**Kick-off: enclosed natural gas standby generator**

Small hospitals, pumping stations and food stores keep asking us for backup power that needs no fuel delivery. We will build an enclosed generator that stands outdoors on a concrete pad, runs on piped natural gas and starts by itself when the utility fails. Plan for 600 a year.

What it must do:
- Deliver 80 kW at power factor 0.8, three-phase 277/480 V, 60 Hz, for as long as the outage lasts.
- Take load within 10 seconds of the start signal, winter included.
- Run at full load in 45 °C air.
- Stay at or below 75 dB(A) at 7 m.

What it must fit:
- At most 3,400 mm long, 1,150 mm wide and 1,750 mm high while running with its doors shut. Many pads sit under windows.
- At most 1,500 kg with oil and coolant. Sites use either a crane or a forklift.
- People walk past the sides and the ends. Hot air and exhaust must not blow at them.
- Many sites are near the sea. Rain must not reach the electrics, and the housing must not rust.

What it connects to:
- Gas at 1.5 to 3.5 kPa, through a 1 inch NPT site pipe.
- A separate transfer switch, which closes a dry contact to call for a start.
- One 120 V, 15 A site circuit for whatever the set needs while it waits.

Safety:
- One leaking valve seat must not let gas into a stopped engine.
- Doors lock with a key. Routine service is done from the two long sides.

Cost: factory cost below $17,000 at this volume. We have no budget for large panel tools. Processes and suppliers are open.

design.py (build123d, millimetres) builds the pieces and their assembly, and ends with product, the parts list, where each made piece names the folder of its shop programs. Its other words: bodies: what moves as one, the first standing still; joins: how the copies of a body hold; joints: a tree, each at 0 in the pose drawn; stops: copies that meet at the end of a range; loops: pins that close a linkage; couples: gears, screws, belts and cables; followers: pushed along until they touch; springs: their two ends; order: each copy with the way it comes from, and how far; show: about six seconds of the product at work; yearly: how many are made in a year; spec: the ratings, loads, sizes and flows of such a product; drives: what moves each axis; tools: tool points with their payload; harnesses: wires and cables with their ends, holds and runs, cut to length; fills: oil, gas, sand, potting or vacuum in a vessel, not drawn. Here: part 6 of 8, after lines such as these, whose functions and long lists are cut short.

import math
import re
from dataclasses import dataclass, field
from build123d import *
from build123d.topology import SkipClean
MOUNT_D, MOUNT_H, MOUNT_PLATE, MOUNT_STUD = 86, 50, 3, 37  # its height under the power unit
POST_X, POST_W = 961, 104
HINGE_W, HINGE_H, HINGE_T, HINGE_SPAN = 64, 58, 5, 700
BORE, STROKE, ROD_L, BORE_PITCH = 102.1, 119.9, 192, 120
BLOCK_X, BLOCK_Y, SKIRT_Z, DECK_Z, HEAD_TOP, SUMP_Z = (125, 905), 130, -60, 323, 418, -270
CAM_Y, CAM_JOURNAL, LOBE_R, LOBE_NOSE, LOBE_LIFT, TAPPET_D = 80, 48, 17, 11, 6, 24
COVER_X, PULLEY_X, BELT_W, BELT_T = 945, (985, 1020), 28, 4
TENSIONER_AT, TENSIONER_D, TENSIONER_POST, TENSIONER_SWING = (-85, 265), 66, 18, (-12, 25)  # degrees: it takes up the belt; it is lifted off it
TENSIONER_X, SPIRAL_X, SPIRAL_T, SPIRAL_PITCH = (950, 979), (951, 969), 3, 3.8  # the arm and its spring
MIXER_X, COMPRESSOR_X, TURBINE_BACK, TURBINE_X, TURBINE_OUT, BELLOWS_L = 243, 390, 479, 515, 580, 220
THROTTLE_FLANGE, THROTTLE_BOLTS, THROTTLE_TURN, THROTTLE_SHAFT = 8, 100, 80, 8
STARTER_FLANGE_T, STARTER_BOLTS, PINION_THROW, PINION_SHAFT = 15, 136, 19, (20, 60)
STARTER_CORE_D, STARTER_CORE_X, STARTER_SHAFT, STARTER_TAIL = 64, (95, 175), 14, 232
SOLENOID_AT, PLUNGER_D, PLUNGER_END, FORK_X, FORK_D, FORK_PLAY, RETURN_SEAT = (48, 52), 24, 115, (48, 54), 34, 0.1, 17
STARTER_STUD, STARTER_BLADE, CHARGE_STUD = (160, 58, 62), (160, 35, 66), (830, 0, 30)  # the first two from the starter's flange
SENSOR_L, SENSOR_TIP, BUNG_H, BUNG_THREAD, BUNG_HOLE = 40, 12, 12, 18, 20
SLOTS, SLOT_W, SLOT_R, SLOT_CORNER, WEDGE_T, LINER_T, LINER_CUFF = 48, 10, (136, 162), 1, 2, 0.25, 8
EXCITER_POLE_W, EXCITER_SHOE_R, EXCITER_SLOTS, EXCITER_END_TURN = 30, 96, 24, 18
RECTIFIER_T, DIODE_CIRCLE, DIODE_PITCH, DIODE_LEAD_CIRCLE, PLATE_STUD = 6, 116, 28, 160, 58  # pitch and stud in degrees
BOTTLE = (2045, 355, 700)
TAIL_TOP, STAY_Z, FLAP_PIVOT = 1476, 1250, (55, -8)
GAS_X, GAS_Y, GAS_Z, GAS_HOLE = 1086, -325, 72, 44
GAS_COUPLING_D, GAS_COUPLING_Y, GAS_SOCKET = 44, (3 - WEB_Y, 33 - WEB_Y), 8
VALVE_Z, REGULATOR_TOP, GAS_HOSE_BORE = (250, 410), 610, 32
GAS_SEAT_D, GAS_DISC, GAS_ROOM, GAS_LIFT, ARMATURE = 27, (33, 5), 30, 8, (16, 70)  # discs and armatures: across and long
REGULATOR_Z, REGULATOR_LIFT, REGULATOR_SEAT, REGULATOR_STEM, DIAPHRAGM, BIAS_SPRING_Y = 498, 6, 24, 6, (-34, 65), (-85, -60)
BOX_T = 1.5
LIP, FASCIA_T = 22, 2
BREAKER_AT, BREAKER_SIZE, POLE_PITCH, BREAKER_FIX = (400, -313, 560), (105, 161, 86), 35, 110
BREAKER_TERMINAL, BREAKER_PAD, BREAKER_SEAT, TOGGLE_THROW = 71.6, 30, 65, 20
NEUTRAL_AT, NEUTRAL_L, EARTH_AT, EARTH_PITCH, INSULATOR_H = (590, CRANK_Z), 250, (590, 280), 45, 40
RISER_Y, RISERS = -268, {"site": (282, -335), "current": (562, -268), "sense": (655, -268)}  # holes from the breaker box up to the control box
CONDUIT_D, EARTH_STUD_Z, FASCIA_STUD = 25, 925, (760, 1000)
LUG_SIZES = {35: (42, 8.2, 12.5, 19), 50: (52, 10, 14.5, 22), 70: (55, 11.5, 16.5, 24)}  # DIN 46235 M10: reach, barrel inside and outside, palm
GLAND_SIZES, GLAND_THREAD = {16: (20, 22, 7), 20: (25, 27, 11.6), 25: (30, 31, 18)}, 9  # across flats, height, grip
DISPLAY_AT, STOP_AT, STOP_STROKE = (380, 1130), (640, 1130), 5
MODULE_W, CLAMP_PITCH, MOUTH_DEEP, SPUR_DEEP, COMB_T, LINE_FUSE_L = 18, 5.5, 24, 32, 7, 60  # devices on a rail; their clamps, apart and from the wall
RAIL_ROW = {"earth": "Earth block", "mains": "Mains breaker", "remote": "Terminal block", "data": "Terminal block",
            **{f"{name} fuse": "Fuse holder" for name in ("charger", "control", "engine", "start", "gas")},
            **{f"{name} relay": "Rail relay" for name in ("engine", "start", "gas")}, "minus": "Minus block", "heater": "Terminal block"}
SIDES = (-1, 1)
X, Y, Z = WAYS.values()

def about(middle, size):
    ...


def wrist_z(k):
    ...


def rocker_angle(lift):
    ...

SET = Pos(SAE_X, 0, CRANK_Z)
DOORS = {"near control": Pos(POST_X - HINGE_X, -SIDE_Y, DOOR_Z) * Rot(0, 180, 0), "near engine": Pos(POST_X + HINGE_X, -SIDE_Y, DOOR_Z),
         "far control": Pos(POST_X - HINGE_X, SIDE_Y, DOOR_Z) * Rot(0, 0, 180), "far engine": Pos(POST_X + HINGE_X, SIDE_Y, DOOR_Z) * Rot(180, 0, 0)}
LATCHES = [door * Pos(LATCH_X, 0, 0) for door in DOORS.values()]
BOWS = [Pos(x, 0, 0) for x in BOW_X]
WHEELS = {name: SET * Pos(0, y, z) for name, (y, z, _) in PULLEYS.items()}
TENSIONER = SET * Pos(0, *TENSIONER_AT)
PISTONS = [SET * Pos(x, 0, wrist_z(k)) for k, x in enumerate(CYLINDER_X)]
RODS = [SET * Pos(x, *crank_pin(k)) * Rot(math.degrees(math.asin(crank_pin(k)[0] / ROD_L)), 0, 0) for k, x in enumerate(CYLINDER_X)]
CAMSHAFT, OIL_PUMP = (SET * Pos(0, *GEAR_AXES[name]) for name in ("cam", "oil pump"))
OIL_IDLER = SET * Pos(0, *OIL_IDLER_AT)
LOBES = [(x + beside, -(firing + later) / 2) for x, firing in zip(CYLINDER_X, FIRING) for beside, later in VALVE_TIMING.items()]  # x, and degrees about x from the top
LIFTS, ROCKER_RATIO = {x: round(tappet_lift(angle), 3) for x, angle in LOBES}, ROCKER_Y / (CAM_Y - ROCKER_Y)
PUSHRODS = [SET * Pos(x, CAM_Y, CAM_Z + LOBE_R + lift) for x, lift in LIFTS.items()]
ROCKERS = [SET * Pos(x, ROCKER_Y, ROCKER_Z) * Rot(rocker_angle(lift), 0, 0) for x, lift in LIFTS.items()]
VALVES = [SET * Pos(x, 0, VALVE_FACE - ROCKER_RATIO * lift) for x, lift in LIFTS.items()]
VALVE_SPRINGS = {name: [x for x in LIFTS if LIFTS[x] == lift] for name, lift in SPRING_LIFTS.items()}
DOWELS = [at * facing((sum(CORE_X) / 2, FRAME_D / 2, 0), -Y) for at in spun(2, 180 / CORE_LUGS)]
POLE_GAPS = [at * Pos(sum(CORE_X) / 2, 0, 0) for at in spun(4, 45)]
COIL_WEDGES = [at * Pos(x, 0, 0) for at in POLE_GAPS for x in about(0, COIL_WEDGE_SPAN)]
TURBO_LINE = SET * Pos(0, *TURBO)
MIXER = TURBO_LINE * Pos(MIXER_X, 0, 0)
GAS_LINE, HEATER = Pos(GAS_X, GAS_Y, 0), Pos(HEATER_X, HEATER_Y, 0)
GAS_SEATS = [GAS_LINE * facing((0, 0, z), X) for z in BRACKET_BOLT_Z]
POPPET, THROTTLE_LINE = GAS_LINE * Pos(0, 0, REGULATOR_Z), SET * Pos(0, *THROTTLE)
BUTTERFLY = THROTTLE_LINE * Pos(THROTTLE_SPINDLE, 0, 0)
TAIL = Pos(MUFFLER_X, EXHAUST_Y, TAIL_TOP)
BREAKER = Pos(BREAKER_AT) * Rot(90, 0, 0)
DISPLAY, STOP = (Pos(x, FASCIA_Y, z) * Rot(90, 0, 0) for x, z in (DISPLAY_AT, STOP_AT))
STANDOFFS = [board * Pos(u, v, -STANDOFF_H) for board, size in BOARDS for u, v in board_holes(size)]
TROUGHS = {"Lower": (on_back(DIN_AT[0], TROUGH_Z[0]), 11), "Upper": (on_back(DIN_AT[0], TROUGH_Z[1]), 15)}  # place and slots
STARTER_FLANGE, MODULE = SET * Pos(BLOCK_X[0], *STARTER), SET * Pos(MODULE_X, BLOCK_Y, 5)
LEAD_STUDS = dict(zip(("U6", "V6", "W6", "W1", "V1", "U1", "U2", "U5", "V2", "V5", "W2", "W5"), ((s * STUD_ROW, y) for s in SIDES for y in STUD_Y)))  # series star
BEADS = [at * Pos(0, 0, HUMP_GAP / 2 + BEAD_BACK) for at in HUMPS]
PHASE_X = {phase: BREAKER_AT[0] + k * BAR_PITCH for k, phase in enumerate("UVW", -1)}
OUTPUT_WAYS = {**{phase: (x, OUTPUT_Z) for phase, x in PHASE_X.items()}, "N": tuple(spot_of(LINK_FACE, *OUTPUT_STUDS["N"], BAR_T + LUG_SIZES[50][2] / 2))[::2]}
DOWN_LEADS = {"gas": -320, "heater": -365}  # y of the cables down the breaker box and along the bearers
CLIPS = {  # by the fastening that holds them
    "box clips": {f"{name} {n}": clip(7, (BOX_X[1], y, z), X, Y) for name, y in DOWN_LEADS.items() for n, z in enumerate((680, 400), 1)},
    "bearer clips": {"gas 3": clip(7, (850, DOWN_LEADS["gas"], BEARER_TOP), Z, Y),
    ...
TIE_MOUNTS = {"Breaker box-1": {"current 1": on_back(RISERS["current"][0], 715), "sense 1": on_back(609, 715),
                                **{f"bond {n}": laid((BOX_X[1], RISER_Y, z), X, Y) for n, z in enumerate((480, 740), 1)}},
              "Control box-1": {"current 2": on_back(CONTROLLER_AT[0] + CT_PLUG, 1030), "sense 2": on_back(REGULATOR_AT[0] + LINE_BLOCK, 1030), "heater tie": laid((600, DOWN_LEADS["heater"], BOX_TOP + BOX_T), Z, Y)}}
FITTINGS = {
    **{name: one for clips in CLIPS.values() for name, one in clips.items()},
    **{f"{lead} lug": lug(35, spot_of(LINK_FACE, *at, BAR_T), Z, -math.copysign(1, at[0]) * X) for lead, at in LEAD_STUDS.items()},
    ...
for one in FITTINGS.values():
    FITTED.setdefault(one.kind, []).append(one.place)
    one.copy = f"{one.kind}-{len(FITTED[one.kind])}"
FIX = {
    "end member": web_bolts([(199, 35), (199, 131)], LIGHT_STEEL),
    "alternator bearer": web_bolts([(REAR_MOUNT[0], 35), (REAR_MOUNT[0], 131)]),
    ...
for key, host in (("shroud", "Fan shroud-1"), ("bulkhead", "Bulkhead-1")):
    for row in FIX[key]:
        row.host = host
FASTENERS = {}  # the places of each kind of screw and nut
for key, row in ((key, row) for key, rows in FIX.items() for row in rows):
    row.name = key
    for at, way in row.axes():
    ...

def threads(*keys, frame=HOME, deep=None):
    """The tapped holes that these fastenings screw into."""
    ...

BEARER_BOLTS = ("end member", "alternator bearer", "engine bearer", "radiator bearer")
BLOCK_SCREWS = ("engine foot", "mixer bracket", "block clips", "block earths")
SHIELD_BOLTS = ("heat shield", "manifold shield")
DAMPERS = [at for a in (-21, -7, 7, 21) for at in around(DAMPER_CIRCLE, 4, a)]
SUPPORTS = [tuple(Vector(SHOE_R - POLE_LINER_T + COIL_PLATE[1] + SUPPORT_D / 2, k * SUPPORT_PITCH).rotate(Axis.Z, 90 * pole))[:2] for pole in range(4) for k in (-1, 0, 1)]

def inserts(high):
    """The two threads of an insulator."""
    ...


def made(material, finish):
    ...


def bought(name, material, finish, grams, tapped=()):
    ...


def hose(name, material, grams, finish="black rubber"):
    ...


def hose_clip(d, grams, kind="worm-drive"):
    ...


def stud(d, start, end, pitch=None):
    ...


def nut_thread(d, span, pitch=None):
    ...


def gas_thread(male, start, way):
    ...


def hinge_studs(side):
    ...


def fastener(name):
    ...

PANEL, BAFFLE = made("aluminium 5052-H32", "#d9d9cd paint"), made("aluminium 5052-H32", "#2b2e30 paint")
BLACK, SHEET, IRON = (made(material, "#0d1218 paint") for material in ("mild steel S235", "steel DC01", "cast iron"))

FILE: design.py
STAINLESS, LINING = made("stainless steel 304", "stainless steel"), made("foam", "#1c1c1e plastic")
FOIL_LINING = made("foam", "aluminium")
CORE, WINDING, BAR = made("electrical steel M800-65A", "steel"), made("copper winding", "copper"), made("copper ETP", "copper")
CONDUCTOR, LAMINATE = made("aluminium 1350", "aluminium"), made("GPO-3 laminate", "#a3321f plastic")
PAPER, GLASS_EPOXY = made("aramid paper", "white plastic"), made("G10 laminate", "#b9b56e plastic")
GREEN = "#27382f paint"
HEAT_RESISTING = {"material": "stainless steel A286", "finish": "stainless steel"}
ENGINE = "natural gas engine 5.9 l, six in line, turbocharged, 100 kW at 1800 rpm, SAE 3 and 11.5, 12 V, with coolant"
MOUNT = "captive rubber mount 86 x 50 M12 for 300 kg, with overload, rebound and side stops, two studs 37 mm"
STARTER_UNIT = "pre-engaged starter motor 12 V 3 kW with solenoid, pinion 12 teeth module 3"
THROTTLE_UNIT = "electric throttle 52 with servo motor 12 V 24 W and return spring"
GAS_VALVE = "double gas solenoid valve 1 in NPT, 12 V 2 x 18 W, closed at rest"
GAS_REGULATOR = "zero-pressure gas regulator 1 in NPT, 3.5 kPa"
DISPLAY_UNIT = "operator display 128 x 64 with six keys, 12 V 3 W"
HINGE = "die-cast surface hinge 64 x 58, 180 degrees, four M6 studs"
LATCH = "recessed quarter-turn T-handle latch 133 x 118 with key cylinder"
RAIN_CAP = "clamp-on exhaust rain cap 76"
MCCB = "moulded-case breaker 3-pole 250 A frame, 150 A trip, 36 kA"
STOP_BUTTON = "emergency stop button 22 mm, 40 mm head, twist release, 2 NC"

PIECES = {
    "Near rail": BLACK,
    "Far rail": BLACK,
    "End member": BLACK,
    "Data plate": made("aluminium 5052-H32", "aluminium"),
    "Alternator bearer": BLACK,
    "Engine bearer": BLACK,
    "Radiator bearer": BLACK,
    "Floor plate": BLACK,
    "Pocket cover": BLACK,
    "Mount lower plate": bought(MOUNT, "zinc steel", "zinc steel", 510, [stud(12, (0, 0, 0), (0, 0, -MOUNT_STUD))]),
    "Mount rubber": bought(MOUNT, "rubber NR", "black rubber", 155),
    "Mount upper plate": bought(MOUNT, "zinc steel", "zinc steel", 232, [stud(12, (0, 0, MOUNT_H), (0, 0, MOUNT_H + MOUNT_STUD))]),
    "Inlet panel": PANEL,
    "First louvre": BAFFLE,
    "Second louvre": BAFFLE,
    "Third louvre": BAFFLE,
    "Fourth louvre": BAFFLE,
    "Fifth louvre": BAFFLE,
    "Corner stiffener": PANEL,
    "Splash plate": BAFFLE,
    "Near top rail": PANEL,
    "Far top rail": PANEL,
    "Centre post": PANEL,
    "Door": PANEL,
    "Door lining": LINING,
    "Door seal": bought("door seal frame, EPDM bulb profile 10 x 12", "rubber EPDM", "black rubber", 260),
    "Hinge post leaf": bought(HINGE, "zinc", "#1d222c paint", 70, hinge_studs(-1)),
    "Hinge door leaf": bought(HINGE, "zinc", "#1d222c paint", 65, hinge_studs(1)),
    "Latch pan": bought(LATCH, "zinc", "#1d222c paint", 330),
    "Latch handle": bought(LATCH, "zinc", "#12151b paint", 190, threads("cam", frame=LATCHES[0])[:1]),
    "Latch cylinder": bought(LATCH, "zinc", "chrome", 30),
    "Latch cam": STAINLESS,
    "Near side panel": PANEL,
    "Far side panel": PANEL,
    "Side panel lining": LINING,
    "Near discharge side": PANEL,
    "Far discharge side": PANEL,
    "Discharge side lining": FOIL_LINING,
    "Discharge end": PANEL,
    "Discharge end lining": FOIL_LINING,
    "Discharge floor": PANEL,
    "Bulkhead": BAFFLE,
    "Radiator seal": LINING,
    "Roof cap": PANEL,
    "Roof panel": PANEL,
    "Roof bow": PANEL,
    "Roof lining": LINING,
    "Eave seal": bought("self-adhesive EPDM sponge strip 13 x 13, 2196 long", "rubber EPDM sponge", "black rubber", 150),
    "Bulkhead seal": bought("self-adhesive EPDM sponge strip 11 x 13, 965 long", "rubber EPDM sponge", "black rubber", 60),
    "Filler hatch": bought("rubber blanking plug for a 125 mm hole, 2 mm panel", "rubber EPDM", "black rubber", 75),
    "Outlet grille": PANEL,
    "Engine block": bought(ENGINE, "cast iron", GREEN, 119500, threads(*BLOCK_SCREWS, frame=SET)),
    "Cylinder head": bought(ENGINE, "cast iron", GREEN, 47000, threads("head clips", frame=SET)),
    "Rocker cover": bought(ENGINE, "aluminium", GREEN, 1100),
    "Ignition coil": bought(ENGINE, "PBT-GF30", "black plastic", 400),
    "Sump": bought(ENGINE, "steel DC01", GREEN, 9500),
    "Flywheel housing": bought(ENGINE, "cast iron", GREEN, 24000, threads("bell", "housing earth", "starter", frame=SET)),
    "Gear cover": bought(ENGINE, "aluminium", GREEN, 13000, threads("belt guard", frame=SET)),
    "Crankshaft": bought(ENGINE, "alloy steel 42CrMo4", "steel", 58000),
    "Flywheel": bought(ENGINE, "cast iron", "cast iron", 34000, threads("flywheel", frame=SET)),
    "Crank pulley": bought(ENGINE, "steel C45", "blackened steel", 11000),
    "Connecting rod": bought(ENGINE, "alloy steel 42CrMo4", "steel", 1650),
    "Piston": bought(ENGINE, "aluminium", "aluminium", 1750),
    "Camshaft": bought(ENGINE, "cast iron", "steel", 6000),
    "Cam gear": bought(ENGINE, "ductile iron", "steel", 3100),
    "Crank gear": bought(ENGINE, "case-hardening steel 16MnCr5", "steel", 650),
    "Pushrod": bought(ENGINE, "steel C45", "steel", 230),
    "Rocker arm": bought(ENGINE, "ductile iron", "steel", 120),
    "Poppet valve": bought(ENGINE, "stainless steel 420", "steel", 150),
    **{name: bought(ENGINE, "spring steel", "blackened steel", 38) for name in VALVE_SPRINGS},
    "Spark plug": bought(ENGINE, "steel", "white plastic", 50),
    "Oil pump rotor": bought(ENGINE, "sintered steel", "steel", 680),
    "Oil pump idler": bought(ENGINE, "sintered steel", "steel", 200),
    "Oil pickup": bought(ENGINE, "steel DC01", "steel", 750),
    "Water pump impeller": bought(ENGINE, "steel C45", "steel", 580),
    "Thermostat": bought(ENGINE, "brass", "brass", 70),
    "Turbo rotor": bought(ENGINE, "steel", "steel", 400),
    "Fan pulley": bought(ENGINE, "steel C45", "blackened steel", 4500, threads("fan", frame=WHEELS["fan"])),
    "Water pump pulley": bought(ENGINE, "steel C45", "blackened steel", 900),
    "Tensioner pulley": bought(ENGINE, "steel C45", "blackened steel", 500),
    "Tensioner base": bought(ENGINE, "steel", "zinc steel", 200),
    "Tensioner spring": bought(ENGINE, "spring steel", "blackened steel", 230),
    "Tensioner arm": bought(ENGINE, "ductile iron", "blackened steel", 700),
    "Charging alternator pulley": bought(ENGINE, "steel C45", "zinc steel", 450),
    "Fan belt": {**bought(ENGINE, "rubber EPDM", "black rubber", 280), "flexible": True},
    "Charging alternator": bought(ENGINE, "aluminium", "aluminium", 5200, [stud(8, CHARGE_STUD, Vector(CHARGE_STUD) - 18 * X)]),
    "Exhaust manifold": bought(ENGINE, "ductile iron", "cast iron", 10000, threads(*SHIELD_BOLTS, frame=SET)),
    "Turbocharger": bought(ENGINE, "aluminium", "aluminium", 6500),
    "Turbine housing": bought(ENGINE, "ductile iron", "cast iron", 8000, threads("turbine", "turbine shield", frame=TURBO_LINE)),
    "Intake manifold": bought(ENGINE, "aluminium", "aluminium", 7400, threads("manifold clips", "throttle", frame=SET)),
    "Oil filter": bought(ENGINE, "steel", "white paint", 2800),
    "Engine module": bought(ENGINE, "aluminium", "aluminium", 1800),
    "Oil sensor": bought(ENGINE, "steel", "zinc steel", 70),
    "Speed sensor": bought(ENGINE, "PBT-GF30", "black plastic", 30),
    "Phase sensor": bought(ENGINE, "PBT-GF30", "black plastic", 30),
    "Coolant sensor": bought(ENGINE, "brass", "brass", 45),
    "Dipstick": bought(ENGINE, "steel", "yellow paint", 110),
    "Oil filler cap": bought(ENGINE, "PA6-GF30", "yellow plastic", 25),
    "Oil drain cock": bought(ENGINE, "brass", "brass", 260),
    "Turbo oil feed": bought(ENGINE, "steel", "zinc steel", 130),
    "Turbo oil drain": bought(ENGINE, "steel", "zinc steel", 250),
    "Starter motor": bought(STARTER_UNIT, "steel", "black paint", 5400, [stud(10, STARTER_STUD, Vector(STARTER_STUD) + 20 * X)]),
    "Starter armature": bought(STARTER_UNIT, "steel", "copper", 2500),
    "Starter fork": bought(STARTER_UNIT, "steel", "zinc steel", 290),
    "Starter spring": bought(STARTER_UNIT, "spring steel", "blackened steel", 4),
    "Starter pinion": bought(STARTER_UNIT, "case-hardening steel 16MnCr5", "steel", 310),
    "Throttle body": bought(THROTTLE_UNIT, "aluminium", "aluminium", 1050),
    "Throttle plate": bought(THROTTLE_UNIT, "brass", "brass", 70),
    "Engine foot": BLACK,
    "Engine foot gusset": BLACK,
    "Stator shell": BLACK,
    "Frame flange": BLACK,
    "Frame end ring": BLACK,
    "Lifting lug": BLACK,
    "Alternator foot": BLACK,
    "Terminal saddle": BLACK,
    "Stator core": CORE,
    "Core dowel": {"bought": "ISO2338 10x20"},
    "Slot liner": PAPER,
    "Slot wedge": GLASS_EPOXY,
    "Stator winding": WINDING,
    "Rotor shaft": made("steel C45", "blackened steel"),
    "Rotor core": CORE,
    "Damper plate": CONDUCTOR,
    "Damper bar": CONDUCTOR,
    "Coil support bar": made("steel C45", "#a3321f paint"),
    "Pole liner": PAPER,
    "Pole end pad": GLASS_EPOXY,
    "Coil end plate": GLASS_EPOXY,
    "Wedge liner": PAPER,
    "Coil wedge": made("aluminium 6063-T6", "#a3321f paint"),
    "Field coil": WINDING,
    "Hub key": bought("parallel key DIN6885 A 20 x 12 x 80, steel C45", "steel C45", "steel", 142.63),
    "Coupling hub": made("steel C45", "blackened steel"),
    "Coupling disc": made("structural steel S355", "zinc steel"),
    "Disc clamp ring": made("structural steel S355", "zinc steel"),
    "Rotor fan": made("aluminium A356", "aluminium"),
    "Drive adaptor": IRON,
    "Outlet screen": SHEET,
    "End bracket": IRON,
    "End screen": SHEET,
    "Diode cover": SHEET,
    "Bearing inner ring": {"bought": "BEARING 6310"},
    "Bearing outer ring": {"bought": "BEARING 6310"},
    "Bearing circlip": {**bought("shaft circlip DIN 471 50 x 2, groove 47 x 2.15", "spring steel", "blackened spring steel", 9.8), "flexible": True},
    "Creep ring": {"bought": "ORING 109x3"},
    "Exciter stator": CORE,
    "Exciter pole liner": PAPER,
    "Exciter coil": WINDING,
    "Exciter rotor": CORE,
    "Exciter slot liner": PAPER,
    "Exciter winding": WINDING,
    "Rectifier carrier": LAMINATE,
    "Carrier spacer": bought("aluminium spacer 14 x 6.6 x 30", "aluminium", "aluminium", 10),
    "Varistor": bought("potted varistor 22 x 22, 250 V, 140 J, with leads", "cast epoxy", "blue plastic", 16),
    "Rectifier plate": made("aluminium 6101-T6", "aluminium"),
    "Diode": bought("stud diode 40 A 1200 V, M6, three of each polarity", "copper", "nickel", 16, [stud(6, (0, 0, 0), (0, 0, 0.5 - RECTIFIER_T))]),
    "Terminal box": SHEET,
    "Terminal lid": SHEET,
    "Terminal board": LAMINATE,
    "Lead plate": LAMINATE,
    "Short link": BAR,
    "Middle link": BAR,
    "Long link": BAR,
    "Star link": BAR,
    "Radiator": bought("radiator, aluminium core 790 x 900 x 70, cap 100 kPa, filled", "aluminium", "dark grey paint", 31000, threads("radiator")),
    "Aftercooler": bought("air-to-air aftercooler, core 640 x 495 x 50", "aluminium", "aluminium", 10500, threads("aftercooler")),
    "Near radiator frame": BLACK,
    "Far radiator frame": BLACK,
    "Fan shroud": SHEET,
    "Cooling fan": bought("pusher fan impeller 660, 8 blades", "PA6-GF30", "black plastic", 3400),
    "Fan guard": SHEET,
    "Fan guard band": SHEET,
    "Near belt guard": SHEET,
    "Far belt guard": SHEET,
    "Bottle bracket": SHEET,
    "Recovery bottle": bought("coolant recovery bottle 2.3 l, M6 inserts", "HDPE", "white plastic", 450, threads("bottle", frame=Pos(BOTTLE))),
    "Top hose": hose("moulded radiator hose 45 x 54, upper", "rubber EPDM", 450),
    "Bottom hose": hose("moulded radiator hose 45 x 54, lower", "rubber EPDM", 380),
    "Spill hose": hose("coolant hose 8 x 14", "rubber EPDM", 85),
    "Heater feed hose": hose("silicone heater hose 16 x 24, SAE J20 R3 class A, 620 long", "silicone", 180),
    "Heater return hose": hose("silicone heater hose 16 x 24, SAE J20 R3 class A, 420 long", "silicone", 130),
    "Coolant heater": bought("coolant heater 120 V 1000 W with thermostat and thermal cut-out", "aluminium", "black paint", 1400, threads("heater", frame=HEATER)),
    "Charge clamp": hose_clip(70, 24),
    "Boost clamp": {**bought("T-bolt hose clip 70 x 19", "stainless steel 304", "stainless steel", 60), "flexible": True},  # band 0.8
    "Radiator clamp": hose_clip(54, 20),
    "Gas clamp": hose_clip(42, 11, "spring-band"),
    "Heater clamp": hose_clip(24, 7, "spring-band"),
    "Spill clamp": hose_clip(14, 4.5, "spring-band"),
    "Gas inlet pipe": {**made("mild steel S235", "black paint"), "threads": [gas_thread(True, (GAS_X, GAS_Y, VALVE_Z[0]), Z)]},
    "Gas coupling": bought("forged half coupling 1 in NPT, socket weld, class 3000", "steel", "black paint", 160, [gas_thread(False, (0, GAS_COUPLING_Y[0], 0), Y)]),
    "Gas anchor": BLACK,
    "Gas valve": bought(GAS_VALVE, "aluminium", "aluminium", 3400, [gas_thread(False, (0, 0, z), way) for z, way in zip(VALVE_Z, (Z, -Z))] + threads("gas valve", frame=GAS_LINE)),
    "Gas plunger": bought(GAS_VALVE, "stainless steel 430", "steel", 105),
    "Plunger spring": bought(GAS_VALVE, "stainless spring steel 301", "stainless steel", 4),
    "Gas regulator": bought(GAS_REGULATOR, "aluminium", "aluminium", 1800, [gas_thread(True, (0, 0, VALVE_Z[1]), -Z)]),
    "Regulator poppet": bought(GAS_REGULATOR, "aluminium", "aluminium", 64),
    "Regulator diaphragm": bought(GAS_REGULATOR, "rubber NBR", "black rubber", 3),
    "Regulator spring": bought(GAS_REGULATOR, "stainless spring steel 301", "stainless steel", 1.5),
    "Gas hose": hose("moulded fuel gas hose 32 x 42", "rubber NBR", 280),
    "Rail bracket": BLACK,
    "Gas mixer": bought("air-valve gas mixer 60 with trim valve 12 V", "aluminium", "aluminium", 2000, threads("mixer", frame=MIXER)),
    "Mixer bracket": BLACK,
    "Air filter": bought("clamp-on air filter 184 x 280, paper element, neck 60", "rubber PU", "#c9a56a plastic", 1200),
    "Charge coupler": hose("charge air hose 60 x 70, FKM lined", "silicone", 85, "#c8532b plastic"),
    "Hump hose": hose("charge air hump hose 60 x 80, four plies, FKM lined", "silicone", 110, "#c8532b plastic"),
    "Hose bead": BLACK,
    "Hot charge pipe": BLACK,
    "Cold charge pipe": BLACK,
    "Heat shield": STAINLESS,
    "Manifold shield": STAINLESS,
    "Exhaust bellows": bought("flanged exhaust bellows 76 x 220, 18 convolutions", "stainless steel 304", "stainless steel", 2200),
    "Exhaust flange": STAINLESS,
    "Exhaust gasket": made("mica sheet", "#8d8468 plastic"),
    "Exhaust pipe": STAINLESS,
    "Exhaust lagging": bought("basalt exhaust wrap tape 50 wide, wound 6 thick, tied with stainless wire", "basalt fabric", "#8a7650 plastic", 900),
    "Sensor bung": bought("weld bung M18 x 1.5, saddled for a 76 tube", "stainless steel 304", "stainless steel", 28, [nut_thread(BUNG_THREAD, (0, -BUNG_H), 1.5)]),
    "Oxygen sensor": bought("heated oxygen sensor M18 x 1.5, 12 V 12 W, four leads", "stainless steel 304", "stainless steel", 80, [stud(BUNG_THREAD, (0, 0, 0), (0, 0, -9), 1.5)]),
    "Exhaust closure": STAINLESS,
    "Hanger bracket": STAINLESS,
    "Hanger shoe": STAINLESS,
    "Hanger spring": bought("compression spring 33 x 3, 105 free, 3.3 N/mm", "stainless spring steel 301", "stainless steel", 52),
    "Muffler shell": STAINLESS,
    "Muffler end": STAINLESS,
    "Muffler baffle": STAINLESS,
    "Muffler inlet": STAINLESS,
    "Tail pipe": STAINLESS,
    "Near muffler bracket": STAINLESS,
    "Far muffler bracket": STAINLESS,
    "Slide sleeve": STAINLESS,
    "Tail stay": STAINLESS,
    "Rain cap collar": bought(RAIN_CAP, "stainless steel 304", "stainless steel", 130),
    "Rain cap flap": bought(RAIN_CAP, "stainless steel 304", "stainless steel", 120),
    "Breaker box": SHEET,
    "Breaker cover": SHEET,
    "Gland plate": made("aluminium 5052-H32", "aluminium"),
    "Breaker bracket": made("galvanised steel DX51D", "zinc steel"),
    "Breaker case": bought(MCCB, "BMC", "dark grey plastic", 1350, threads("bars", frame=BREAKER)),
    "Breaker toggle": bought(MCCB, "BMC", "black plastic", 15),
    "Straight bar": BAR,
    "Cranked bar": BAR,
    "Neutral bar": BAR,
    "Earth bar": BAR,
    **{name: bought(f"busbar insulator {high} high M8", "BMC with brass inserts", "red plastic", grams, [nut_thread(8, span) for span in inserts(high)])
       for name, high, grams in (("Bar insulator", INSULATOR_H, 79), ("Bar support", BREAKER_PAD, 38))},
    "Current transformer": bought("current transformer 150/1 with foot, window 30.5 x 10.5", "PC V0 with iron and copper", "black plastic", 280),
    "Control box": SHEET,
    "Control box end": SHEET,
    "Fascia": SHEET,
    "Display unit": bought(DISPLAY_UNIT, "PC V0", "grey plastic", 410),
    "Display window": bought(DISPLAY_UNIT, "glass", "#9aa564 plastic", 14),
    "Stop button body": bought(STOP_BUTTON, "pa6", "black plastic", 14, [stud(22, (0, 0, -13), (0, 0, -0.5), 1.5)]),
    "Stop button head": bought(STOP_BUTTON, "pa6", "red plastic", 14),
    "Stop button nut": bought(STOP_BUTTON, "pa6", "grey plastic", 4, [nut_thread(22, (-FASCIA_T - 6, -FASCIA_T), 1.5)]),
    "Stop button contacts": bought(STOP_BUTTON, "pa6", "grey plastic", 28),
    "Controller board": made("FR4", "green plastic"),
    "Regulator board": made("FR4", "green plastic"),
    "DIN rail": bought("DIN rail 35 x 7.5, 280 long", "galvanised steel DX51D", "zinc steel", 95),
    "Short DIN rail": bought("DIN rail 35 x 7.5, 80 long", "galvanised steel DX51D", "zinc steel", 27),
    "Terminal block": bought("rail terminal block, three poles of 4 mm2, 32 A", "PA6 V0", "grey plastic", 30),
    "Minus block": bought("rail distribution block, six bridged clamps of 6 mm2, 41 A", "PA6 V0", "black plastic", 36),
    "Earth block": bought("rail PE terminal block, six bridged clamps of 6 mm2, its foot bonded to the rail", "PA6 V0", "#7fae2e plastic", 42),
    "Mains breaker": bought("miniature circuit breaker 1P+N, C13, 6 kA, 18 wide, two outgoing clamps a pole", "PA6 V0", "white plastic", 115),
    "Site conduit": bought("rigid PVC conduit 25 with male adaptor M25 x 1.5, 720 long", "PVC", "grey plastic", 160, [stud(CONDUIT_D, (0, 0, 0), (0, 0, -GLAND_THREAD), 1.5)]),
    "Fuse holder": bought("rail fuse holder 690 V with fuse 10x38", "PA6 V0", "white plastic", 60),
    "Fuse comb": bought("insulated comb busbar 10 mm2, five pins at 18, with feed clamp", "copper in PVC", "grey plastic", 22),
    "Rail relay": bought("rail relay 12 V 30 A", "PA6 V0", "blue plastic", 70),
    **{f"{name} duct{part}": bought(f"slotted wiring duct 30 x 40 with lid, {slots * MODULE_W} long", "PVC", "grey plastic", slots * grams)
       for name, (_, slots) in TROUGHS.items() for part, grams in (("", 2.5), (" lid", 1.4))},
    "Battery charger": bought("battery charger 120 V to 12 V 6 A", "aluminium", "black paint", 1500),
    "Grommet": bought("rubber grommet for a 32 mm hole, 32 x 24, 1.5 mm panel", "rubber EPDM", "black rubber", 5),
    "Tie mount": bought("self-adhesive cable tie mount 20 x 20", "PA6", "white plastic", 1),
    **{f"Cable clip {d}": bought(f"cushioned P-clip {d} x 15 for M6, DIN 3016", "zinc steel with EPDM", "black rubber", 4 + 0.5 * d) for d in (7, 13, 18)},
    **{f"Cable lug {section}": bought(f"crimp cable lug {section} mm2 M10, DIN 46235", "copper", "tin", round(0.85 * section)) for section in LUG_SIZES},
    **{f"Cable gland M{d}": bought(f"cable gland M{d} x 1.5", "PA6", "black plastic", d - 10, [stud(d, (0, 0, 0), (0, 0, -GLAND_THREAD), 1.5)]) for d in GLAND_SIZES},

    **{f"Gland nut M{d}": bought(f"gland lock nut M{d} x 1.5", "PA6", "black plastic", round(0.09 * d, 1), [nut_thread(d, (-BOX_T, -BOX_T - 6), 1.5)]) for d in GLAND_SIZES},
    "Line fuse": bought("sealed in-line fuse holder with 30 A fuse, leads of 6 mm2", "PA6 V0", "red plastic", 22),
    "Minus clamp": bought("battery post clamp, minus, crimp barrel 70 mm2", "brass", "tin", 120),
    "Plus clamp": bought("battery post clamp, plus, crimp barrel 70 mm2", "brass", "tin", 115),
    "Battery": bought("starter battery 12 V 100 Ah 850 A, 353 x 175 x 190", "PP", "black plastic", 24000),
    "Battery tray": SHEET,
    "Battery strap": SHEET,
    "Spacer sleeve": bought("aluminium spacer 14 x 6.6 x 38", "aluminium", "aluminium", 12),
    "Board standoff": {"bought": "STANDOFF M4x10"},
    **{name: fastener(name) for name in FASTENERS},
}


# ---- Order of assembly
def each(piece, count, first=1):
    return [f"{piece}-{k}" for k in range(first, first + count)]


def put(copies, way=None, travel=0, **more):
    return {"put": [copies] if isinstance(copies, str) else copies, **({"from": way, "travel": travel} if way else {}), **more}


def group(name, steps, way=None, travel=0, **more):
    return [{"group": name, "steps": steps}, put("@" + name, way, travel, **more)]


def copies_in(steps):
    return [copy for step in steps for copy in (copies_in(step["steps"]) if "group" in step else step["put"]) if not copy.startswith("@")]


def rows_of(keys):
    return [row for key in keys for row in (FIX[key] if isinstance(key, str) else [key])]


def inward(at, by):
    return (0, -math.copysign(by, at.Y), 0)


# Fasteners in tight places go in one by one: the rest of the way of each, from its place and from the way out of the middle of its row
SCREW_WAYS = {
    "rotor fan": lambda at, out: [-80 * X], "flywheel": lambda at, out: [-59.5 * X, 110 * out], "bell": lambda at, out: [-4 * X, 70 * out], "turbine": lambda at, out: [20 * out], "adaptor": lambda at, out: [70 * out],
    "exhaust": lambda at, out: [40 * out], "control box": lambda at, out: [20 * Z, -170 * Y], "breaker box": lambda at, out: [40 * Z, -230 * Y],
    "terminal board": lambda at, out: [inward(at, 20), 140 * Z], "ducts": lambda at, out: [-80 * Y, 20 * Z, -100 * Y],
    "starter": lambda at, out: [60 * out.Z * Z, 150 * Y], "throttle": lambda at, out: [20 * out, 100 * Z],
    "fan guard": lambda at, out: [-20 * X, math.copysign(220, at.Y) * Y], "top rail": lambda at, out: [inward(at, 45)], "roof bow": lambda at, out: [inward(at, 72), (POST_X - at.X) * X]}
NUT_WAYS = {
    "floor": lambda at, out: [40 * X], "terminal lid": lambda at, out: [inward(at, 30)], "exhaust": lambda at, out: [40 * out],
    "top rail": lambda at, out: [inward(at, 60)], "hinge post": lambda at, out: [inward(at, 42)]}


def fit(row, copies, side, travel, ways):
    spots = [at for at, _ in row.axes()]
    way, middle = side * row.axes()[0][1], sum(spots, Vector()) / len(spots)
    if row.name not in ways:
        return [put(copies, way, travel)]
    return [put(copy, path=[way * travel, *ways[row.name](at, (at - middle).normalized() if at != middle else way)]) for copy, at in zip(copies, spots)]


def fasten(*keys):
    steps = []
    for row in rows_of(keys):
        if row.screws:
            steps += fit(row, row.screws, 1, row.size[1] + 1, SCREW_WAYS)
        if row.nuts and not row.host:
            steps += fit(row, row.nuts, -1, row.size[1] - row.grip + 1 if row.screws else 3 * row.size[0], NUT_WAYS)
    return steps


def clinched(copy):
    """A sheet piece and the clinch nuts that are pressed into it."""
    return [put(copy), *(step for row in rows_of(FIX) if row.host == copy for step in fit(row, row.nuts, -1, 3, NUT_WAYS))]


def hardware(*keys):
    return [name for row in rows_of(keys) for name in row.screws + row.nuts]


def fitted(*names):
    return [FITTINGS[name].copy for name in names]


def seated(*names, travel=20, then=()):
    return [put(FITTINGS[name].copy, path=[FITTINGS[name].ways.z_dir * travel, *then]) for name in names]


def grommets(*names):
    return [put(one.copy, -one.ways.z_dir, 10) for one in (FITTINGS[f"{name} grommet"] for name in names)]


def glands(*names, then):
    """then is the rest of the lock nuts' way out of their box."""
    return [step for one in (FITTINGS[f"{name} gland"] for name in names)
            for step in (put(one.copy, one.ways.z_dir, GLAND_THREAD + 1), put(one.copy.replace("Cable gland", "Gland nut"), path=[one.ways.z_dir * -35, then]))]


def clipped(*keys):
    return [step for key in keys for step in (*seated(*CLIPS[key]), *fasten(key))]


def hosed(hoses, clamps):
    return [put(hoses, in_place="threaded"), put(clamps, in_place="opened")]


def beaded(copy, first):
    return [put(copy), *(put(f"Hose bead-{n}", -Plane(BEADS[n - 1]).z_dir, 10) for n in (first, first + 1))]


def hung_door(k):
    n, out = k + 1, SIDES[k // 2] * Y
    return [*group(f"door {n}", [
        put(f"Door-{n}"), put(each("Hinge door leaf", 2, 2 * k + 1) + each("Hinge post leaf", 2, 2 * k + 1), out, 15), *fasten(*FIX["hinge door"][2 * k:2 * n]),
        put([f"Latch {part}-{n}" for part in ("pan", "handle", "cylinder")], out, 50), *fasten(FIX["latch"][k]),
        put(f"Door lining-{n}", -out, 40), put(f"Door seal-{n}", -out, 30)], out, 60),
        *fasten(*FIX["hinge post"][2 * k:2 * n]), put(f"Latch cam-{n}", -out, 25), *fasten(FIX["cam"][k])]


ENGINE_COUNTS = {**dict.fromkeys(("Rocker cover", "Ignition coil", "Spark plug", "Connecting rod", "Piston"), 6), **dict.fromkeys(("Pushrod", "Rocker arm", "Poppet valve"), len(LOBES)),
                 **{name: len(spots) for name, spots in VALVE_SPRINGS.items()}}
SPRING_AT = {x: f"{name}-{n}" for name, spots in VALVE_SPRINGS.items() for n, x in enumerate(spots, 1)}
ENGINE_COPIES = [copy for name, piece in PIECES.items() if piece.get("bought") == ENGINE for copy in each(name, ENGINE_COUNTS.get(name, 1))]
STATOR = [
    put("Stator shell-1"), put("Frame flange-1", X, 20), put("Frame end ring-1", -X, 20), put("Alternator foot-1", -Z, 100), put("Terminal saddle-1", Z, 70), put("Lifting lug-1", Z, 40),
    *group("wound core", [put("Stator core-1"), put(each("Slot liner", SLOTS), X, 300), put("Stator winding-1", in_place="wound"), put(each("Slot wedge", SLOTS), X, 370)], X, 460),
    *(put(f"Core dowel-{n}", -Plane(at).z_dir, 25) for n, at in enumerate(DOWELS, 1)), put("Drive adaptor-1", X, 10), *fasten("adaptor")]
POLES = [
    put("Rotor core-1"), put(each("Damper bar", len(DAMPERS)), X, 300), put("Damper plate-1", -X, 10), put("Damper plate-2", X, 10), put(each("Coil support bar", len(SUPPORTS)), X, 340),
    put(each("Pole liner", 8), X, 300), *(put(each(piece, 8)[k::2], way, 45) for piece in ("Pole end pad", "Coil end plate") for k, way in enumerate((X, -X))), put(each("Field coil", 4), in_place="wound"),
    *(put(f"{piece}-{n}", Plane(at).z_dir, 20) for piece, places in (("Wedge liner", POLE_GAPS), ("Coil wedge", COIL_WEDGES)) for n, at in enumerate(places, 1)), *fasten("coil wedge")]
DIODE_WHEEL = [put("Rectifier carrier-1"), put(each("Rectifier plate", 2), X, 10), *fasten("rectifier"), put(each("Diode", 6), X, 10), put("Varistor-1", X, 15)]
ROTOR = [
    put("Rotor shaft-1"), *group("poles", POLES, -X, 560),
    *group("exciter armature", [put("Exciter rotor-1"), put(each("Exciter slot liner", EXCITER_SLOTS), X, 50),
                                put("Exciter winding-1", in_place="wound"), put(each("Carrier spacer", 2), X, 25), *group("rectifier", DIODE_WHEEL, X, 20), *fasten("carrier")], -X, 180),
    put(["Bearing inner ring-1", "Bearing outer ring-1"], -X, 40), put("Bearing circlip-1", -X, 12),
    put("Rotor fan-1", X, 170), put("Hub key-1", Z, 10), put("Coupling hub-1", X, 100), *fasten("rotor fan"),
    put("Coupling disc-1", X, 10), put("Coupling disc-2", X, 10), put("Disc clamp ring-1", X, 10), *fasten("disc")]
LINK_OF = {**{lead: f"{name} link-1" for phase, name in zip(PHASE_X, ("Long", "Middle", "Short")) for lead in (phase, f"{phase}1")}, **dict.fromkeys(("N", "U6", "V6", "W6"), "Star link-1"),
           **{f"{phase}{lead}": f"Short link-{n}" for n, phase in enumerate(PHASE_X, 2) for lead in (2, 5)}}
LINE_BARS = {"U": "Cranked bar-2", "V": "Straight bar-1", "W": "Cranked bar-1", "N": "Neutral bar-1"}
ALTERNATOR = [
    *STATOR, *group("rotor", ROTOR, X, 760),
    *group("exciter end", [put("Exciter stator-1"), put(each("Exciter pole liner", 8), X, 50),
                           put(each("Exciter coil", 8), in_place="wound"), put("End bracket-1", -X, 30), *fasten("exciter"), put("Creep ring-1", X, 110)], -X, 120),
    *fasten("end bracket"), put("End screen-1", -X, 40), *fasten("end screen"), put("Diode cover-1", Y, 60), *fasten("diode cover"),
    *group("terminal box", [*clinched("Terminal box-1"), *grommets(*OUTPUT_WAYS), *glands("exciter", then=Vector(0, 20, 140))], Z, 20), put("Lead plate-1", path=[(0, 0, 20), (0, -20, 0), (0, 0, 180)]), *fasten("lead plate"), put(each("Spacer sleeve", 4, 9), path=[(0, 0, 100), (0, -20, 0), (0, 0, 100)]),
    *group("terminal board", [put("Terminal board-1"), *fasten("studs")], path=[(0, 0, 20), (0, -20, 0), (0, 0, 150)]), *fasten("terminal board"),
    put(sorted(set(LINK_OF.values())), Z, 30), *seated(*(f"{lead} lug" for lead in LEAD_STUDS)), *fasten("lead lugs")]
POWER_UNIT = [
    put(ENGINE_COPIES), *(step for n, s in enumerate(SIDES, 1) for step in group(f"engine foot {n}", [put(f"Engine foot-{n}"), put(f"Engine foot gusset-{n}", s * Y, 190)], s * Y, 30)),
    *fasten("engine foot"), put([f"Starter {part}-1" for part in ("motor", "armature", "fork", "spring", "pinion")], path=[30 * X, 150 * Y]), *fasten("starter"),
    put(["Throttle body-1", "Throttle plate-1"], Z, 100), *fasten("throttle"),
    *group("alternator", ALTERNATOR, -X, 70), *fasten("bell", "flywheel"), put("Outlet screen-1", Y, 270), put("Outlet screen-2", -Y, 270),
    *clipped("outlet screen", "block clips", "head clips", "manifold clips"), put("Line fuse-1", X, 45),
    put("Near belt guard-1", -Y, 370), put("Far belt guard-1", Y, 200), *fasten("belt guard"),
    put("Cooling fan-1", X, 40), *fasten("fan"), put("Exhaust gasket-1", -Y, 140), put("Exhaust bellows-1", -Y, 140), *fasten("turbine"),
    put("Manifold shield-1", Z, 150), *fasten("manifold shield"), put("Charge coupler-1", -X, 40), put(each("Charge clamp", 2), in_place="opened"),
    *group("mixer", [put("Gas mixer-1"), put("Mixer bracket-1", Y, 20), *fasten("mixer")], -X, 35), *fasten("mixer bracket"),
    put("Air filter-1", -X, 35), put("Charge clamp-3", in_place="opened")]
COOLING_PACK = [
    put("Radiator-1"), put("Near radiator frame-1", -Y, 20), put("Far radiator frame-1", Y, 20), *fasten("radiator"), put("Aftercooler-1", -X, 170), *fasten("aftercooler"),
    *group("shroud", clinched("Fan shroud-1"), -X, 170), *fasten("shroud")]
GAS_TRAIN = [put(["Gas valve-1", *each("Gas plunger", 2), *each("Plunger spring", 2)]), put(["Gas regulator-1", "Regulator poppet-1", "Regulator diaphragm-1", "Regulator spring-1"], Z, 25),
             *group("gas inlet", [put("Gas inlet pipe-1"), put("Gas coupling-1", -Y, 15), put("Gas anchor-1", -Y, 15)], -Z, 25)]
MUFFLER_WELDMENT = [
    put("Muffler shell-1"), *(put(f"Muffler {piece}-{n}", s * Y, 320) for piece in ("baffle", "end") for n, s in enumerate(SIDES, 1)),
    put(["Muffler inlet-1", "Tail pipe-1"], Z, 120), put("Exhaust flange-3", Z, 15), put("Tail stay-1", Z, 280), put(["Near muffler bracket-1", "Far muffler bracket-1"], -Z, 100)]
DISCHARGE_BOX = [
    *clinched("Discharge end-1"), put("Discharge floor-1", -X, 80), put("Near discharge side-1", -Y, 60), put("Far discharge side-1", Y, 60), *fasten("duct end", "duct floor"),
    put("Discharge end lining-1", -X, 700), put("Discharge side lining-1", Y, 60), put("Discharge side lining-2", -Y, 60)]
INLET_END = [
    *clinched("Inlet panel-1"), *(put(f"{n} louvre-1", -Z, 1200) for n in ("First", "Second", "Third", "Fourth", "Fifth")), *fasten("louvre front", "louvre side"),
    put(each("Corner stiffener", 2), Z, 1220), *fasten("stiffener")]
SENSE_FUSES = [f"{phase} fuse" for phase in PHASE_X]
SWITCHGEAR = [
    *clinched("Breaker box-1"), *seated(*TIE_MOUNTS["Breaker box-1"]), put("Earth bar-1", -Y, 170), *fasten("earth"), put(each("Bar insulator", 2), -Y, 170), *fasten("insulator"), put("Neutral bar-1", -Y, 130), *fasten("neutral"),
    *group("breaker", [*clinched("Breaker bracket-1"), put(["Breaker case-1", "Breaker toggle-1"], -Y, 20), *fasten("breaker"),
                       put(each("Straight bar", 2) + each("Cranked bar", 4), -Y, 70), *fasten("bars"), put(each("Current transformer", 3), Z, 100), *fasten("transformer"),
                       put(each("Bar support", 3), Z, 70), *fasten("bar supports")], -Y, 170),
    *fasten("breaker bracket"), *glands(*PHASE_X, then=20 * Y), *grommets("neutral", "earth"), *clipped("box clips"), put("Short DIN rail-1", -Y, 40), *fasten("sense rail"), *seated(*SENSE_FUSES), *fasten("sense rings")]
CONTROLS = [
    *clinched("Control box-1"), put("Control box end-1", -X, 20), put("Control box end-2", X, 20), *fasten("box earths"), put(each("Board standoff", len(STANDOFFS)), Y, 12),
    *grommets(*RISERS), *glands("field", "trunk", *DOWN_LEADS, then=-170 * Y), *seated(*TIE_MOUNTS["Control box-1"], travel=30, then=[-170 * Y]),
    put(["Battery charger-1", "DIN rail-1", "Upper duct-1", "Controller board-1", "Regulator board-1"], -Y, 220), put("Lower duct-1", path=[(0, -50, 0), (0, 0, 30), (0, -170, 0)]),
    *fasten("charger", "din rail", "ducts", "boards"), *seated(*RAIL_ROW), put("Fuse comb-1", path=[(0, 0, -9), (0, -200, 0)])]
FASCIA = [put("Fascia-1"), *fasten("fascia earth"), put(["Display unit-1", "Display window-1"], -Y, 40), *fasten("display"), put(["Stop button body-1", "Stop button head-1"], -Y, 20),
          put("Stop button nut-1", Y, 15), put("Stop button contacts-1", Y, 10)]
ROOF = [put("Roof panel-1"), put("Roof cap-1", -X, 20), *(step for bow in each("Roof bow", len(BOWS)) for step in group(bow.lower(), clinched(bow), -Z, 70)),
        put([*each("Roof lining", 2), "Bulkhead seal-1"], -Z, 70), put("Filler hatch-1", Z, 10)]
ORDER = [
    put("Near rail-1"), put(each("Pocket cover", 2), Y, 50), *fasten(*FIX["pocket cover"][:2]), put(["End member-1", "Alternator bearer-1", "Engine bearer-1", "Radiator bearer-1"], Y, 60),
    *group("far rail", [put("Far rail-1"), put(each("Pocket cover", 2, 3), -Y, 50), *fasten(*FIX["pocket cover"][2:])], Y, 60), *fasten(*BEARER_BOLTS), *clipped("bearer clips"),
    put("Data plate-1", -X, 130), *fasten("data plate"),
    *group("floor plate", clinched("Floor plate-1"), Z, 110), put("Splash plate-1", Z, 50), *fasten("floor", "floor bearer"),
    *group("gland plate", [put("Gland plate-1"), put("Site conduit-1", Z, GLAND_THREAD + 1), put("Gland nut M25-2", -Z, 10)], Z, 50), *fasten("gland plate"),
    put([copy for part in ("lower plate", "rubber", "upper plate") for copy in each(f"Mount {part}", 4)], Z, 90), *fasten("mount foot"),
    put(each("Rail bracket", 2), -Y, 110), *fasten("rail bracket"), *group("gas train", GAS_TRAIN, path=[-65 * X, 100 * Y, 250 * Z]), *fasten("gas anchor", "gas valve"),
    *group("power unit", POWER_UNIT, Z, 100), *fasten("mount head"),
    *group("cooling pack", COOLING_PACK, X, 400), *fasten("radiator frame"),
    *(step for n, s in enumerate(SIDES, 1) for step in group(f"fan guard {n}", [put(f"Fan guard-{n}"), put(f"Fan guard band-{n}", X, 60)], path=[s * 60 * Y, -40 * Z, s * 420 * Y])), *fasten("fan guard"),
    *hosed(["Top hose-1", "Bottom hose-1"], each("Radiator clamp", 4)),
    *group("bottle", [put("Bottle bracket-1"), put("Recovery bottle-1", -Y, 60), *fasten("bottle")], Y, 170), *fasten("bottle bracket"),
    *hosed("Spill hose-1", each("Spill clamp", 2)),
    put("Coolant heater-1", path=[(0, 0, 150), (0, -250, 0)]), *fasten("heater"),
    *hosed(["Gas hose-1", "Heater feed hose-1", "Heater return hose-1"], each("Gas clamp", 2) + each("Heater clamp", 4)),
    put("Battery tray-1", path=[(0, 0, 50), (0, 300, 0)]), put("Battery-1", path=[(0, 0, 55), (0, 300, 0)]), put("Battery strap-1", Z, 600), *fasten("battery"), *clipped("rail clips"),
    *seated("starter lug", "earth lug", travel=25), *fasten("starter stud", "housing earth", "charge stud", "block earths", "skid earth", "foot earth"),
    *group("switchgear", SWITCHGEAR, Z, 750), *fasten("breaker box"),
    *seated(*(f"{line} {end}" for line in OUTPUT_WAYS for end in ("lug", "bar lug"))), *fasten("output lugs", "bar lugs", "field studs"),
    *group("controls", CONTROLS, Z, 40), *fasten("control box"), put(["Lower duct lid-1", "Upper duct lid-1"], path=[(0, -45, 0), (0, 0, 20), (0, -100, 0)]),
    *group("fascia", FASCIA, -Y, 60), *fasten("fascia"),
    put("Breaker cover-1", -Y, 130), *fasten("breaker cover"), put("Terminal lid-1", Z, 30), *fasten("terminal lid"),
    *group("muffler", MUFFLER_WELDMENT, Z, 30), put(each("Slide sleeve", 2), Z, 10), *fasten("muffler", "muffler slide"),
    *group("discharge box", DISCHARGE_BOX, X, 520), *fasten("duct sill", "tail stay"),
    *group("bulkhead", [*clinched("Bulkhead-1"), put("Radiator seal-1", -X, 40), put("Hanger bracket-1", X, 20), *fasten("hanger")], Z, 1320),
    *fasten("bulkhead", "bulkhead foot"), put("Hanger spring-1", Z, 260),
    *group("exhaust", [put("Exhaust pipe-1"), put("Exhaust flange-1", -X, 15), put("Exhaust flange-2", -Z, 15), put("Sensor bung-1", -X, 10),
                       put("Hanger shoe-1", -Z, 20), put("Exhaust lagging-1", in_place="wound")], Z, 700), put("Oxygen sensor-1", -X, 35),
    put("Exhaust gasket-2", -Y, 240), put("Exhaust gasket-3", path=[(140, 0, 0), (0, 0, 430)]), *fasten("exhaust"),
    put("Exhaust closure-1", Z, 130), *fasten("exhaust closure"), put("Heat shield-1", Z, 220), *fasten("heat shield", "turbine shield"),
    *group("hot pipe", beaded("Hot charge pipe-1", 1), -Y, 150), *group("cold pipe", beaded("Cold charge pipe-1", 3), Y, 280), *hosed(each("Hump hose", 4), each("Boost clamp", 8)),
    put(["Plus clamp-1", "Minus clamp-1"], Z, 25),
    *group("inlet end", INLET_END, -X, 230), *fasten("inlet sill"),
    *(step for name in ("Near", "Far") for step in group(f"{name.lower()} top rail", clinched(f"{name} top rail-1"), Z, 200)), *fasten("top rail", "end header"),
    *(step for n, (s, name) in enumerate(zip(SIDES, ("Near", "Far")), 1) for step in (
        put(f"Centre post-{n}", s * Y, 50), put(each("Spacer sleeve", 4, 4 * n - 3), s * Y, 50),
        *group(f"{name.lower()} side panel", [put(f"{name} side panel-1"), put(f"Side panel lining-{n}", -s * Y, 50)], s * Y, 50))),
    *fasten("post sill", "post header", "panel foot", "panel head"),
    *(step for k in range(len(DOORS)) for step in hung_door(k)),
    put(each("Eave seal", 2), Z, 80), *group("roof", ROOF, Z, 80), *fasten("roof cap", "roof bow"), put("Outlet grille-1", Z, 80), *fasten("outlet"), put(["Rain cap collar-1", "Rain cap flap-1"], Z, 50)]

# ---- Bodies, joins and joints
BODIES = {
    "frame": [],
    "crank": ["Crankshaft-1", "Flywheel-1", "Crank pulley-1", "Crank gear-1", *copies_in(ROTOR), *hardware("flywheel")],
    **{f"rod {n}": [f"Connecting rod-{n}"] for n in range(1, 7)},
    **{f"piston {n}": [f"Piston-{n}"] for n in range(1, 7)},
    "fan": ["Fan pulley-1", "Cooling fan-1", *hardware("fan")],
    **{name: [f"{name.capitalize()} pulley-1"] for name in ("charging alternator", "tensioner")}, "tensioner arm": ["Tensioner arm-1"], "oil pump idler": ["Oil pump idler-1"],
    "water pump": ["Water pump pulley-1", "Water pump impeller-1"], "camshaft": ["Camshaft-1", "Cam gear-1"], "oil pump": ["Oil pump rotor-1"], "turbo": ["Turbo rotor-1"],
    **{f"{body} {n}": [f"{piece}-{n}"] for body, piece in (("pushrod", "Pushrod"), ("rocker", "Rocker arm"), ("valve", "Poppet valve")) for n in range(1, len(LOBES) + 1)},
    **{f"{name} door": [*(f"{piece}-{k + 1}" for piece in ("Door", "Door lining", "Door seal", "Latch pan", "Latch cylinder")), *each("Hinge door leaf", 2, 2 * k + 1),
                        *hardware(FIX["latch"][k], *FIX["hinge door"][2 * k:2 * k + 2])] for k, name in enumerate(DOORS)},
    **{f"{name} latch": [f"Latch handle-{k + 1}", f"Latch cam-{k + 1}", *hardware(FIX["cam"][k])] for k, name in enumerate(DOORS)},
    "starter": ["Starter armature-1"], "starter fork": ["Starter fork-1"], "starter pinion": ["Starter pinion-1"], "throttle": ["Throttle plate-1"],
    "regulator poppet": ["Regulator poppet-1"], **{f"gas valve {n}": [f"Gas plunger-{n}"] for n in (1, 2)},
    "breaker toggle": ["Breaker toggle-1"], "stop button": ["Stop button head-1"], "rain flap": ["Rain cap flap-1"],
}


def joined(copies, to, how):
    return [[copy, to, how] for copy in copies]


HOSES = {  # each hose with its clamps and what it is pushed on
    "Top hose-1": (each("Radiator clamp", 2), "Cylinder head-1", "Radiator-1"), "Bottom hose-1": (each("Radiator clamp", 2, 3), "Gear cover-1", "Radiator-1"),
    "Heater feed hose-1": (each("Heater clamp", 2), "Coolant heater-1", "Engine block-1"), "Heater return hose-1": (each("Heater clamp", 2, 3), "Coolant heater-1", "Engine block-1"),
    "Spill hose-1": (each("Spill clamp", 2), "Recovery bottle-1", "Radiator-1"), "Gas hose-1": (each("Gas clamp", 2), "Gas regulator-1", "Gas mixer-1"),
    "Hump hose-1": (each("Boost clamp", 2), "Turbocharger-1", "Hot charge pipe-1"), "Hump hose-2": (each("Boost clamp", 2, 3), "Hot charge pipe-1", "Aftercooler-1"),
    "Hump hose-3": (each("Boost clamp", 2, 5), "Throttle body-1", "Cold charge pipe-1"), "Hump hose-4": (each("Boost clamp", 2, 7), "Cold charge pipe-1", "Aftercooler-1"),
    "Charge coupler-1": (each("Charge clamp", 2), "Gas mixer-1", "Turbocharger-1"), "Air filter-1": (["Charge clamp-3"], "Gas mixer-1")}
JOINS = [
    *([nut, row.host, "press"] for row in rows_of(FIX) if row.host for nut in row.nuts),
    *joined(each("Board standoff", len(STANDOFFS)), "Control box-1", "press"),
    *(join for name, (clamps, *stubs) in HOSES.items() for join in joined(clamps + stubs, name, "clamp")),
    ["Rain cap collar-1", "Tail pipe-1", "clamp"], ["Exhaust lagging-1", "Exhaust pipe-1", "tie"],
    *([f"Door {piece}-{n}", f"Door-{n}", "glue"] for piece in ("lining", "seal") for n in range(1, 5)),
    *([f"{piece.capitalize()} lining-{n}", f"{side} {piece}-1", "glue"] for piece in ("side panel", "discharge side") for n, side in enumerate(("Near", "Far"), 1)),
    ["Discharge end lining-1", "Discharge end-1", "glue"], ["Radiator seal-1", "Bulkhead-1", "glue"], *joined([*each("Roof lining", 2), "Bulkhead seal-1"], "Roof panel-1", "glue"),
    ["Eave seal-1", "Near top rail-1", "glue"], ["Eave seal-2", "Far top rail-1", "glue"],
    *joined(["Roof cap-1", *each("Roof bow", len(BOWS))], "Roof panel-1", "weld"),  # TIG; the bows stitched
    *joined(["Frame flange-1", "Frame end ring-1", "Alternator foot-1", "Terminal saddle-1", "Lifting lug-1"], "Stator shell-1", "weld"),  # MIG
    *([f"Engine foot gusset-{n}", f"Engine foot-{n}", "weld"] for n in (1, 2)), *joined(["Gas inlet pipe-1", "Gas anchor-1"], "Gas coupling-1", "weld"),
    *joined(each("Hose bead", 2), "Hot charge pipe-1", "weld"), *joined(each("Hose bead", 2, 3), "Cold charge pipe-1", "weld"),
    *joined([*each("Muffler end", 2), *each("Muffler baffle", 2), "Muffler inlet-1", "Tail pipe-1", "Near muffler bracket-1", "Far muffler bracket-1"], "Muffler shell-1", "weld"),  # TIG
    *joined(each("Exhaust flange", 2), "Exhaust pipe-1", "weld"), ["Exhaust flange-3", "Muffler inlet-1", "weld"], ["Tail stay-1", "Tail pipe-1", "weld"],
    *([f"Fan guard band-{n}", f"Fan guard-{n}", "weld"] for n in (1, 2)), *joined(each("Control box end", 2), "Control box-1", "weld"),  # stitch and spot welds
    *(join for plate in each("Damper plate", 2) for join in joined(each("Damper bar", 16), plate, "weld")),
    ["Stator core-1", "Stator shell-1", "press"], *joined(["Rotor core-1", "Coupling hub-1", "Exciter rotor-1", "Bearing inner ring-1"], "Rotor shaft-1", "press"),
    *joined(each("Core dowel", 2), "Stator shell-1", "press"), ["Varistor-1", "Rectifier carrier-1", "glue"],
    *joined(each("Slot liner", SLOTS) + each("Slot wedge", SLOTS), "Stator core-1", "glue"), *joined(each("Slot liner", SLOTS), "Stator winding-1", "glue"),  # varnish
    *joined(each("Pole liner", 8) + each("Coil support bar", len(SUPPORTS)), "Rotor core-1", "glue"),
    *([f"{piece}-{k + 1}", f"Field coil-{k // 2 + 1}", "glue"] for piece in ("Pole liner", "Pole end pad", "Coil end plate") for k in range(8)),
    *([f"Wedge liner-{n}", f"Field coil-{n}", "glue"] for n in range(1, 5)),
    *joined(each("Exciter pole liner", 8), "Exciter stator-1", "glue"), *([f"Exciter coil-{n}", f"Exciter pole liner-{n}", "glue"] for n in range(1, 9)),
    *(join for copy in ("Exciter rotor-1", "Exciter winding-1") for join in joined(each("Exciter slot liner", EXCITER_SLOTS), copy, "glue")),
    *joined(fitted(*RAIL_ROW), "DIN rail-1", "snap"), *joined(fitted(*SENSE_FUSES), "Short DIN rail-1", "snap"), *([f"{name} duct lid-1", f"{name} duct-1", "snap"] for name in TROUGHS),
    *joined(each("Fuse holder", 5), "Fuse comb-1", "clamp"), *joined(["Plus clamp-1", "Minus clamp-1"], "Battery-1", "clamp"), ["Line fuse-1", *fitted("fuse"), "clamp"],
    *(join for box, mounts in TIE_MOUNTS.items() for join in joined(fitted(*mounts), box, "glue")), *joined(["Sensor bung-1", "Hanger shoe-1"], "Exhaust pipe-1", "weld"),
]


def joint(name, kind, on, at, axis, span=None, **more):
    return {"name": name, "type": kind, "on": on, "moves": name, "at": at.position, "axis": axis, **({"range": span} if span else {}), **more}


JOINTS = [
    joint("crank", "hinge", "frame", SET, -X),  # anticlockwise, seen from the flywheel
    *(joint(f"rod {k + 1}", "hinge", "crank", at, X) for k, at in enumerate(RODS)),
    *(joint(f"piston {k + 1}", "slide", "frame", at, Z, about(ROD_L - wrist_z(k), STROKE)) for k, at in enumerate(PISTONS)),
    joint("tensioner arm", "hinge", "frame", TENSIONER * Pos(TENSIONER_X[1] - 5, 0, 0), -X, [0, TENSIONER_SWING[1]]),  # at 0 its pulley lies on a new belt
    *(joint(name, "hinge", "tensioner arm" if name == "tensioner" else "frame", at * Pos(PULLEY_X[0], 0, 0), -X) for name, at in WHEELS.items() if name != "crank"),
    *(joint(name, "hinge", "frame", at * Pos(BLOCK_X[1], 0, 0), -X) for name, at in (("camshaft", CAMSHAFT), ("oil pump", OIL_PUMP), ("oil pump idler", OIL_IDLER))),
    joint("turbo", "hinge", "frame", TURBO_LINE * Pos(TURBINE_BACK, 0, 0), X, holds_by="load"),
    *(one for k, lift in enumerate(LIFTS.values()) for one in (
        joint(f"pushrod {k + 1}", "slide", "frame", PUSHRODS[k], Z, [-lift, LOBE_LIFT - lift]),
        joint(f"rocker {k + 1}", "hinge", "frame", ROCKERS[k], X, [-rocker_angle(lift), rocker_angle(LOBE_LIFT) - rocker_angle(lift)]),
        joint(f"valve {k + 1}", "slide", "frame", VALVES[k], -Z, [-ROCKER_RATIO * lift, ROCKER_RATIO * (LOBE_LIFT - lift)]))),
    joint("starter", "hinge", "frame", STARTER_FLANGE * Pos(STARTER_CORE_X[0], 0, 0), X),
    joint("starter fork", "slide", "frame", STARTER_FLANGE * Pos(FORK_X[1], *SOLENOID_AT), -X, [0, PINION_THROW]),
    joint("starter pinion", "slide", "starter", STARTER_FLANGE, -X, [0, PINION_THROW]),
    joint("throttle", "hinge", "frame", BUTTERFLY, Z, [0, THROTTLE_TURN]),
    *(joint(f"gas valve {n}", "slide", "frame", at, X, [0, GAS_LIFT]) for n, at in enumerate(GAS_SEATS, 1)),
    joint("regulator poppet", "slide", "frame", POPPET, Y, [0, REGULATOR_LIFT], holds_by="load"),
    *(joint(f"{name} door", "hinge", "frame", at * Pos(0, -HINGE_T, 0), -Plane(at).z_dir, [0, 180], after={f"{name} latch": 90}) for name, at in DOORS.items()),
    *(joint(f"{name} latch", "hinge", f"{name} door", at, Plane(at).y_dir, [0, 90], holds_by=[f"Latch pan-{n}", f"Latch handle-{n}"]) for n, (name, at) in enumerate(zip(DOORS, LATCHES), 1)),
    joint("breaker toggle", "slide", "frame", BREAKER * Pos(0, 0, BREAKER_SIZE[2]), -Z, [0, TOGGLE_THROW], holds_by=["Breaker case-1", "Breaker toggle-1"]),
    joint("stop button", "slide", "frame", STOP, Y, [0, STOP_STROKE], holds_by=["Stop button body-1", "Stop button head-1"]),
    joint("rain flap", "hinge", "frame", TAIL * Pos(FLAP_PIVOT[0], 0, FLAP_PIVOT[1]), Y, [0, 80], holds_by="load"),
]
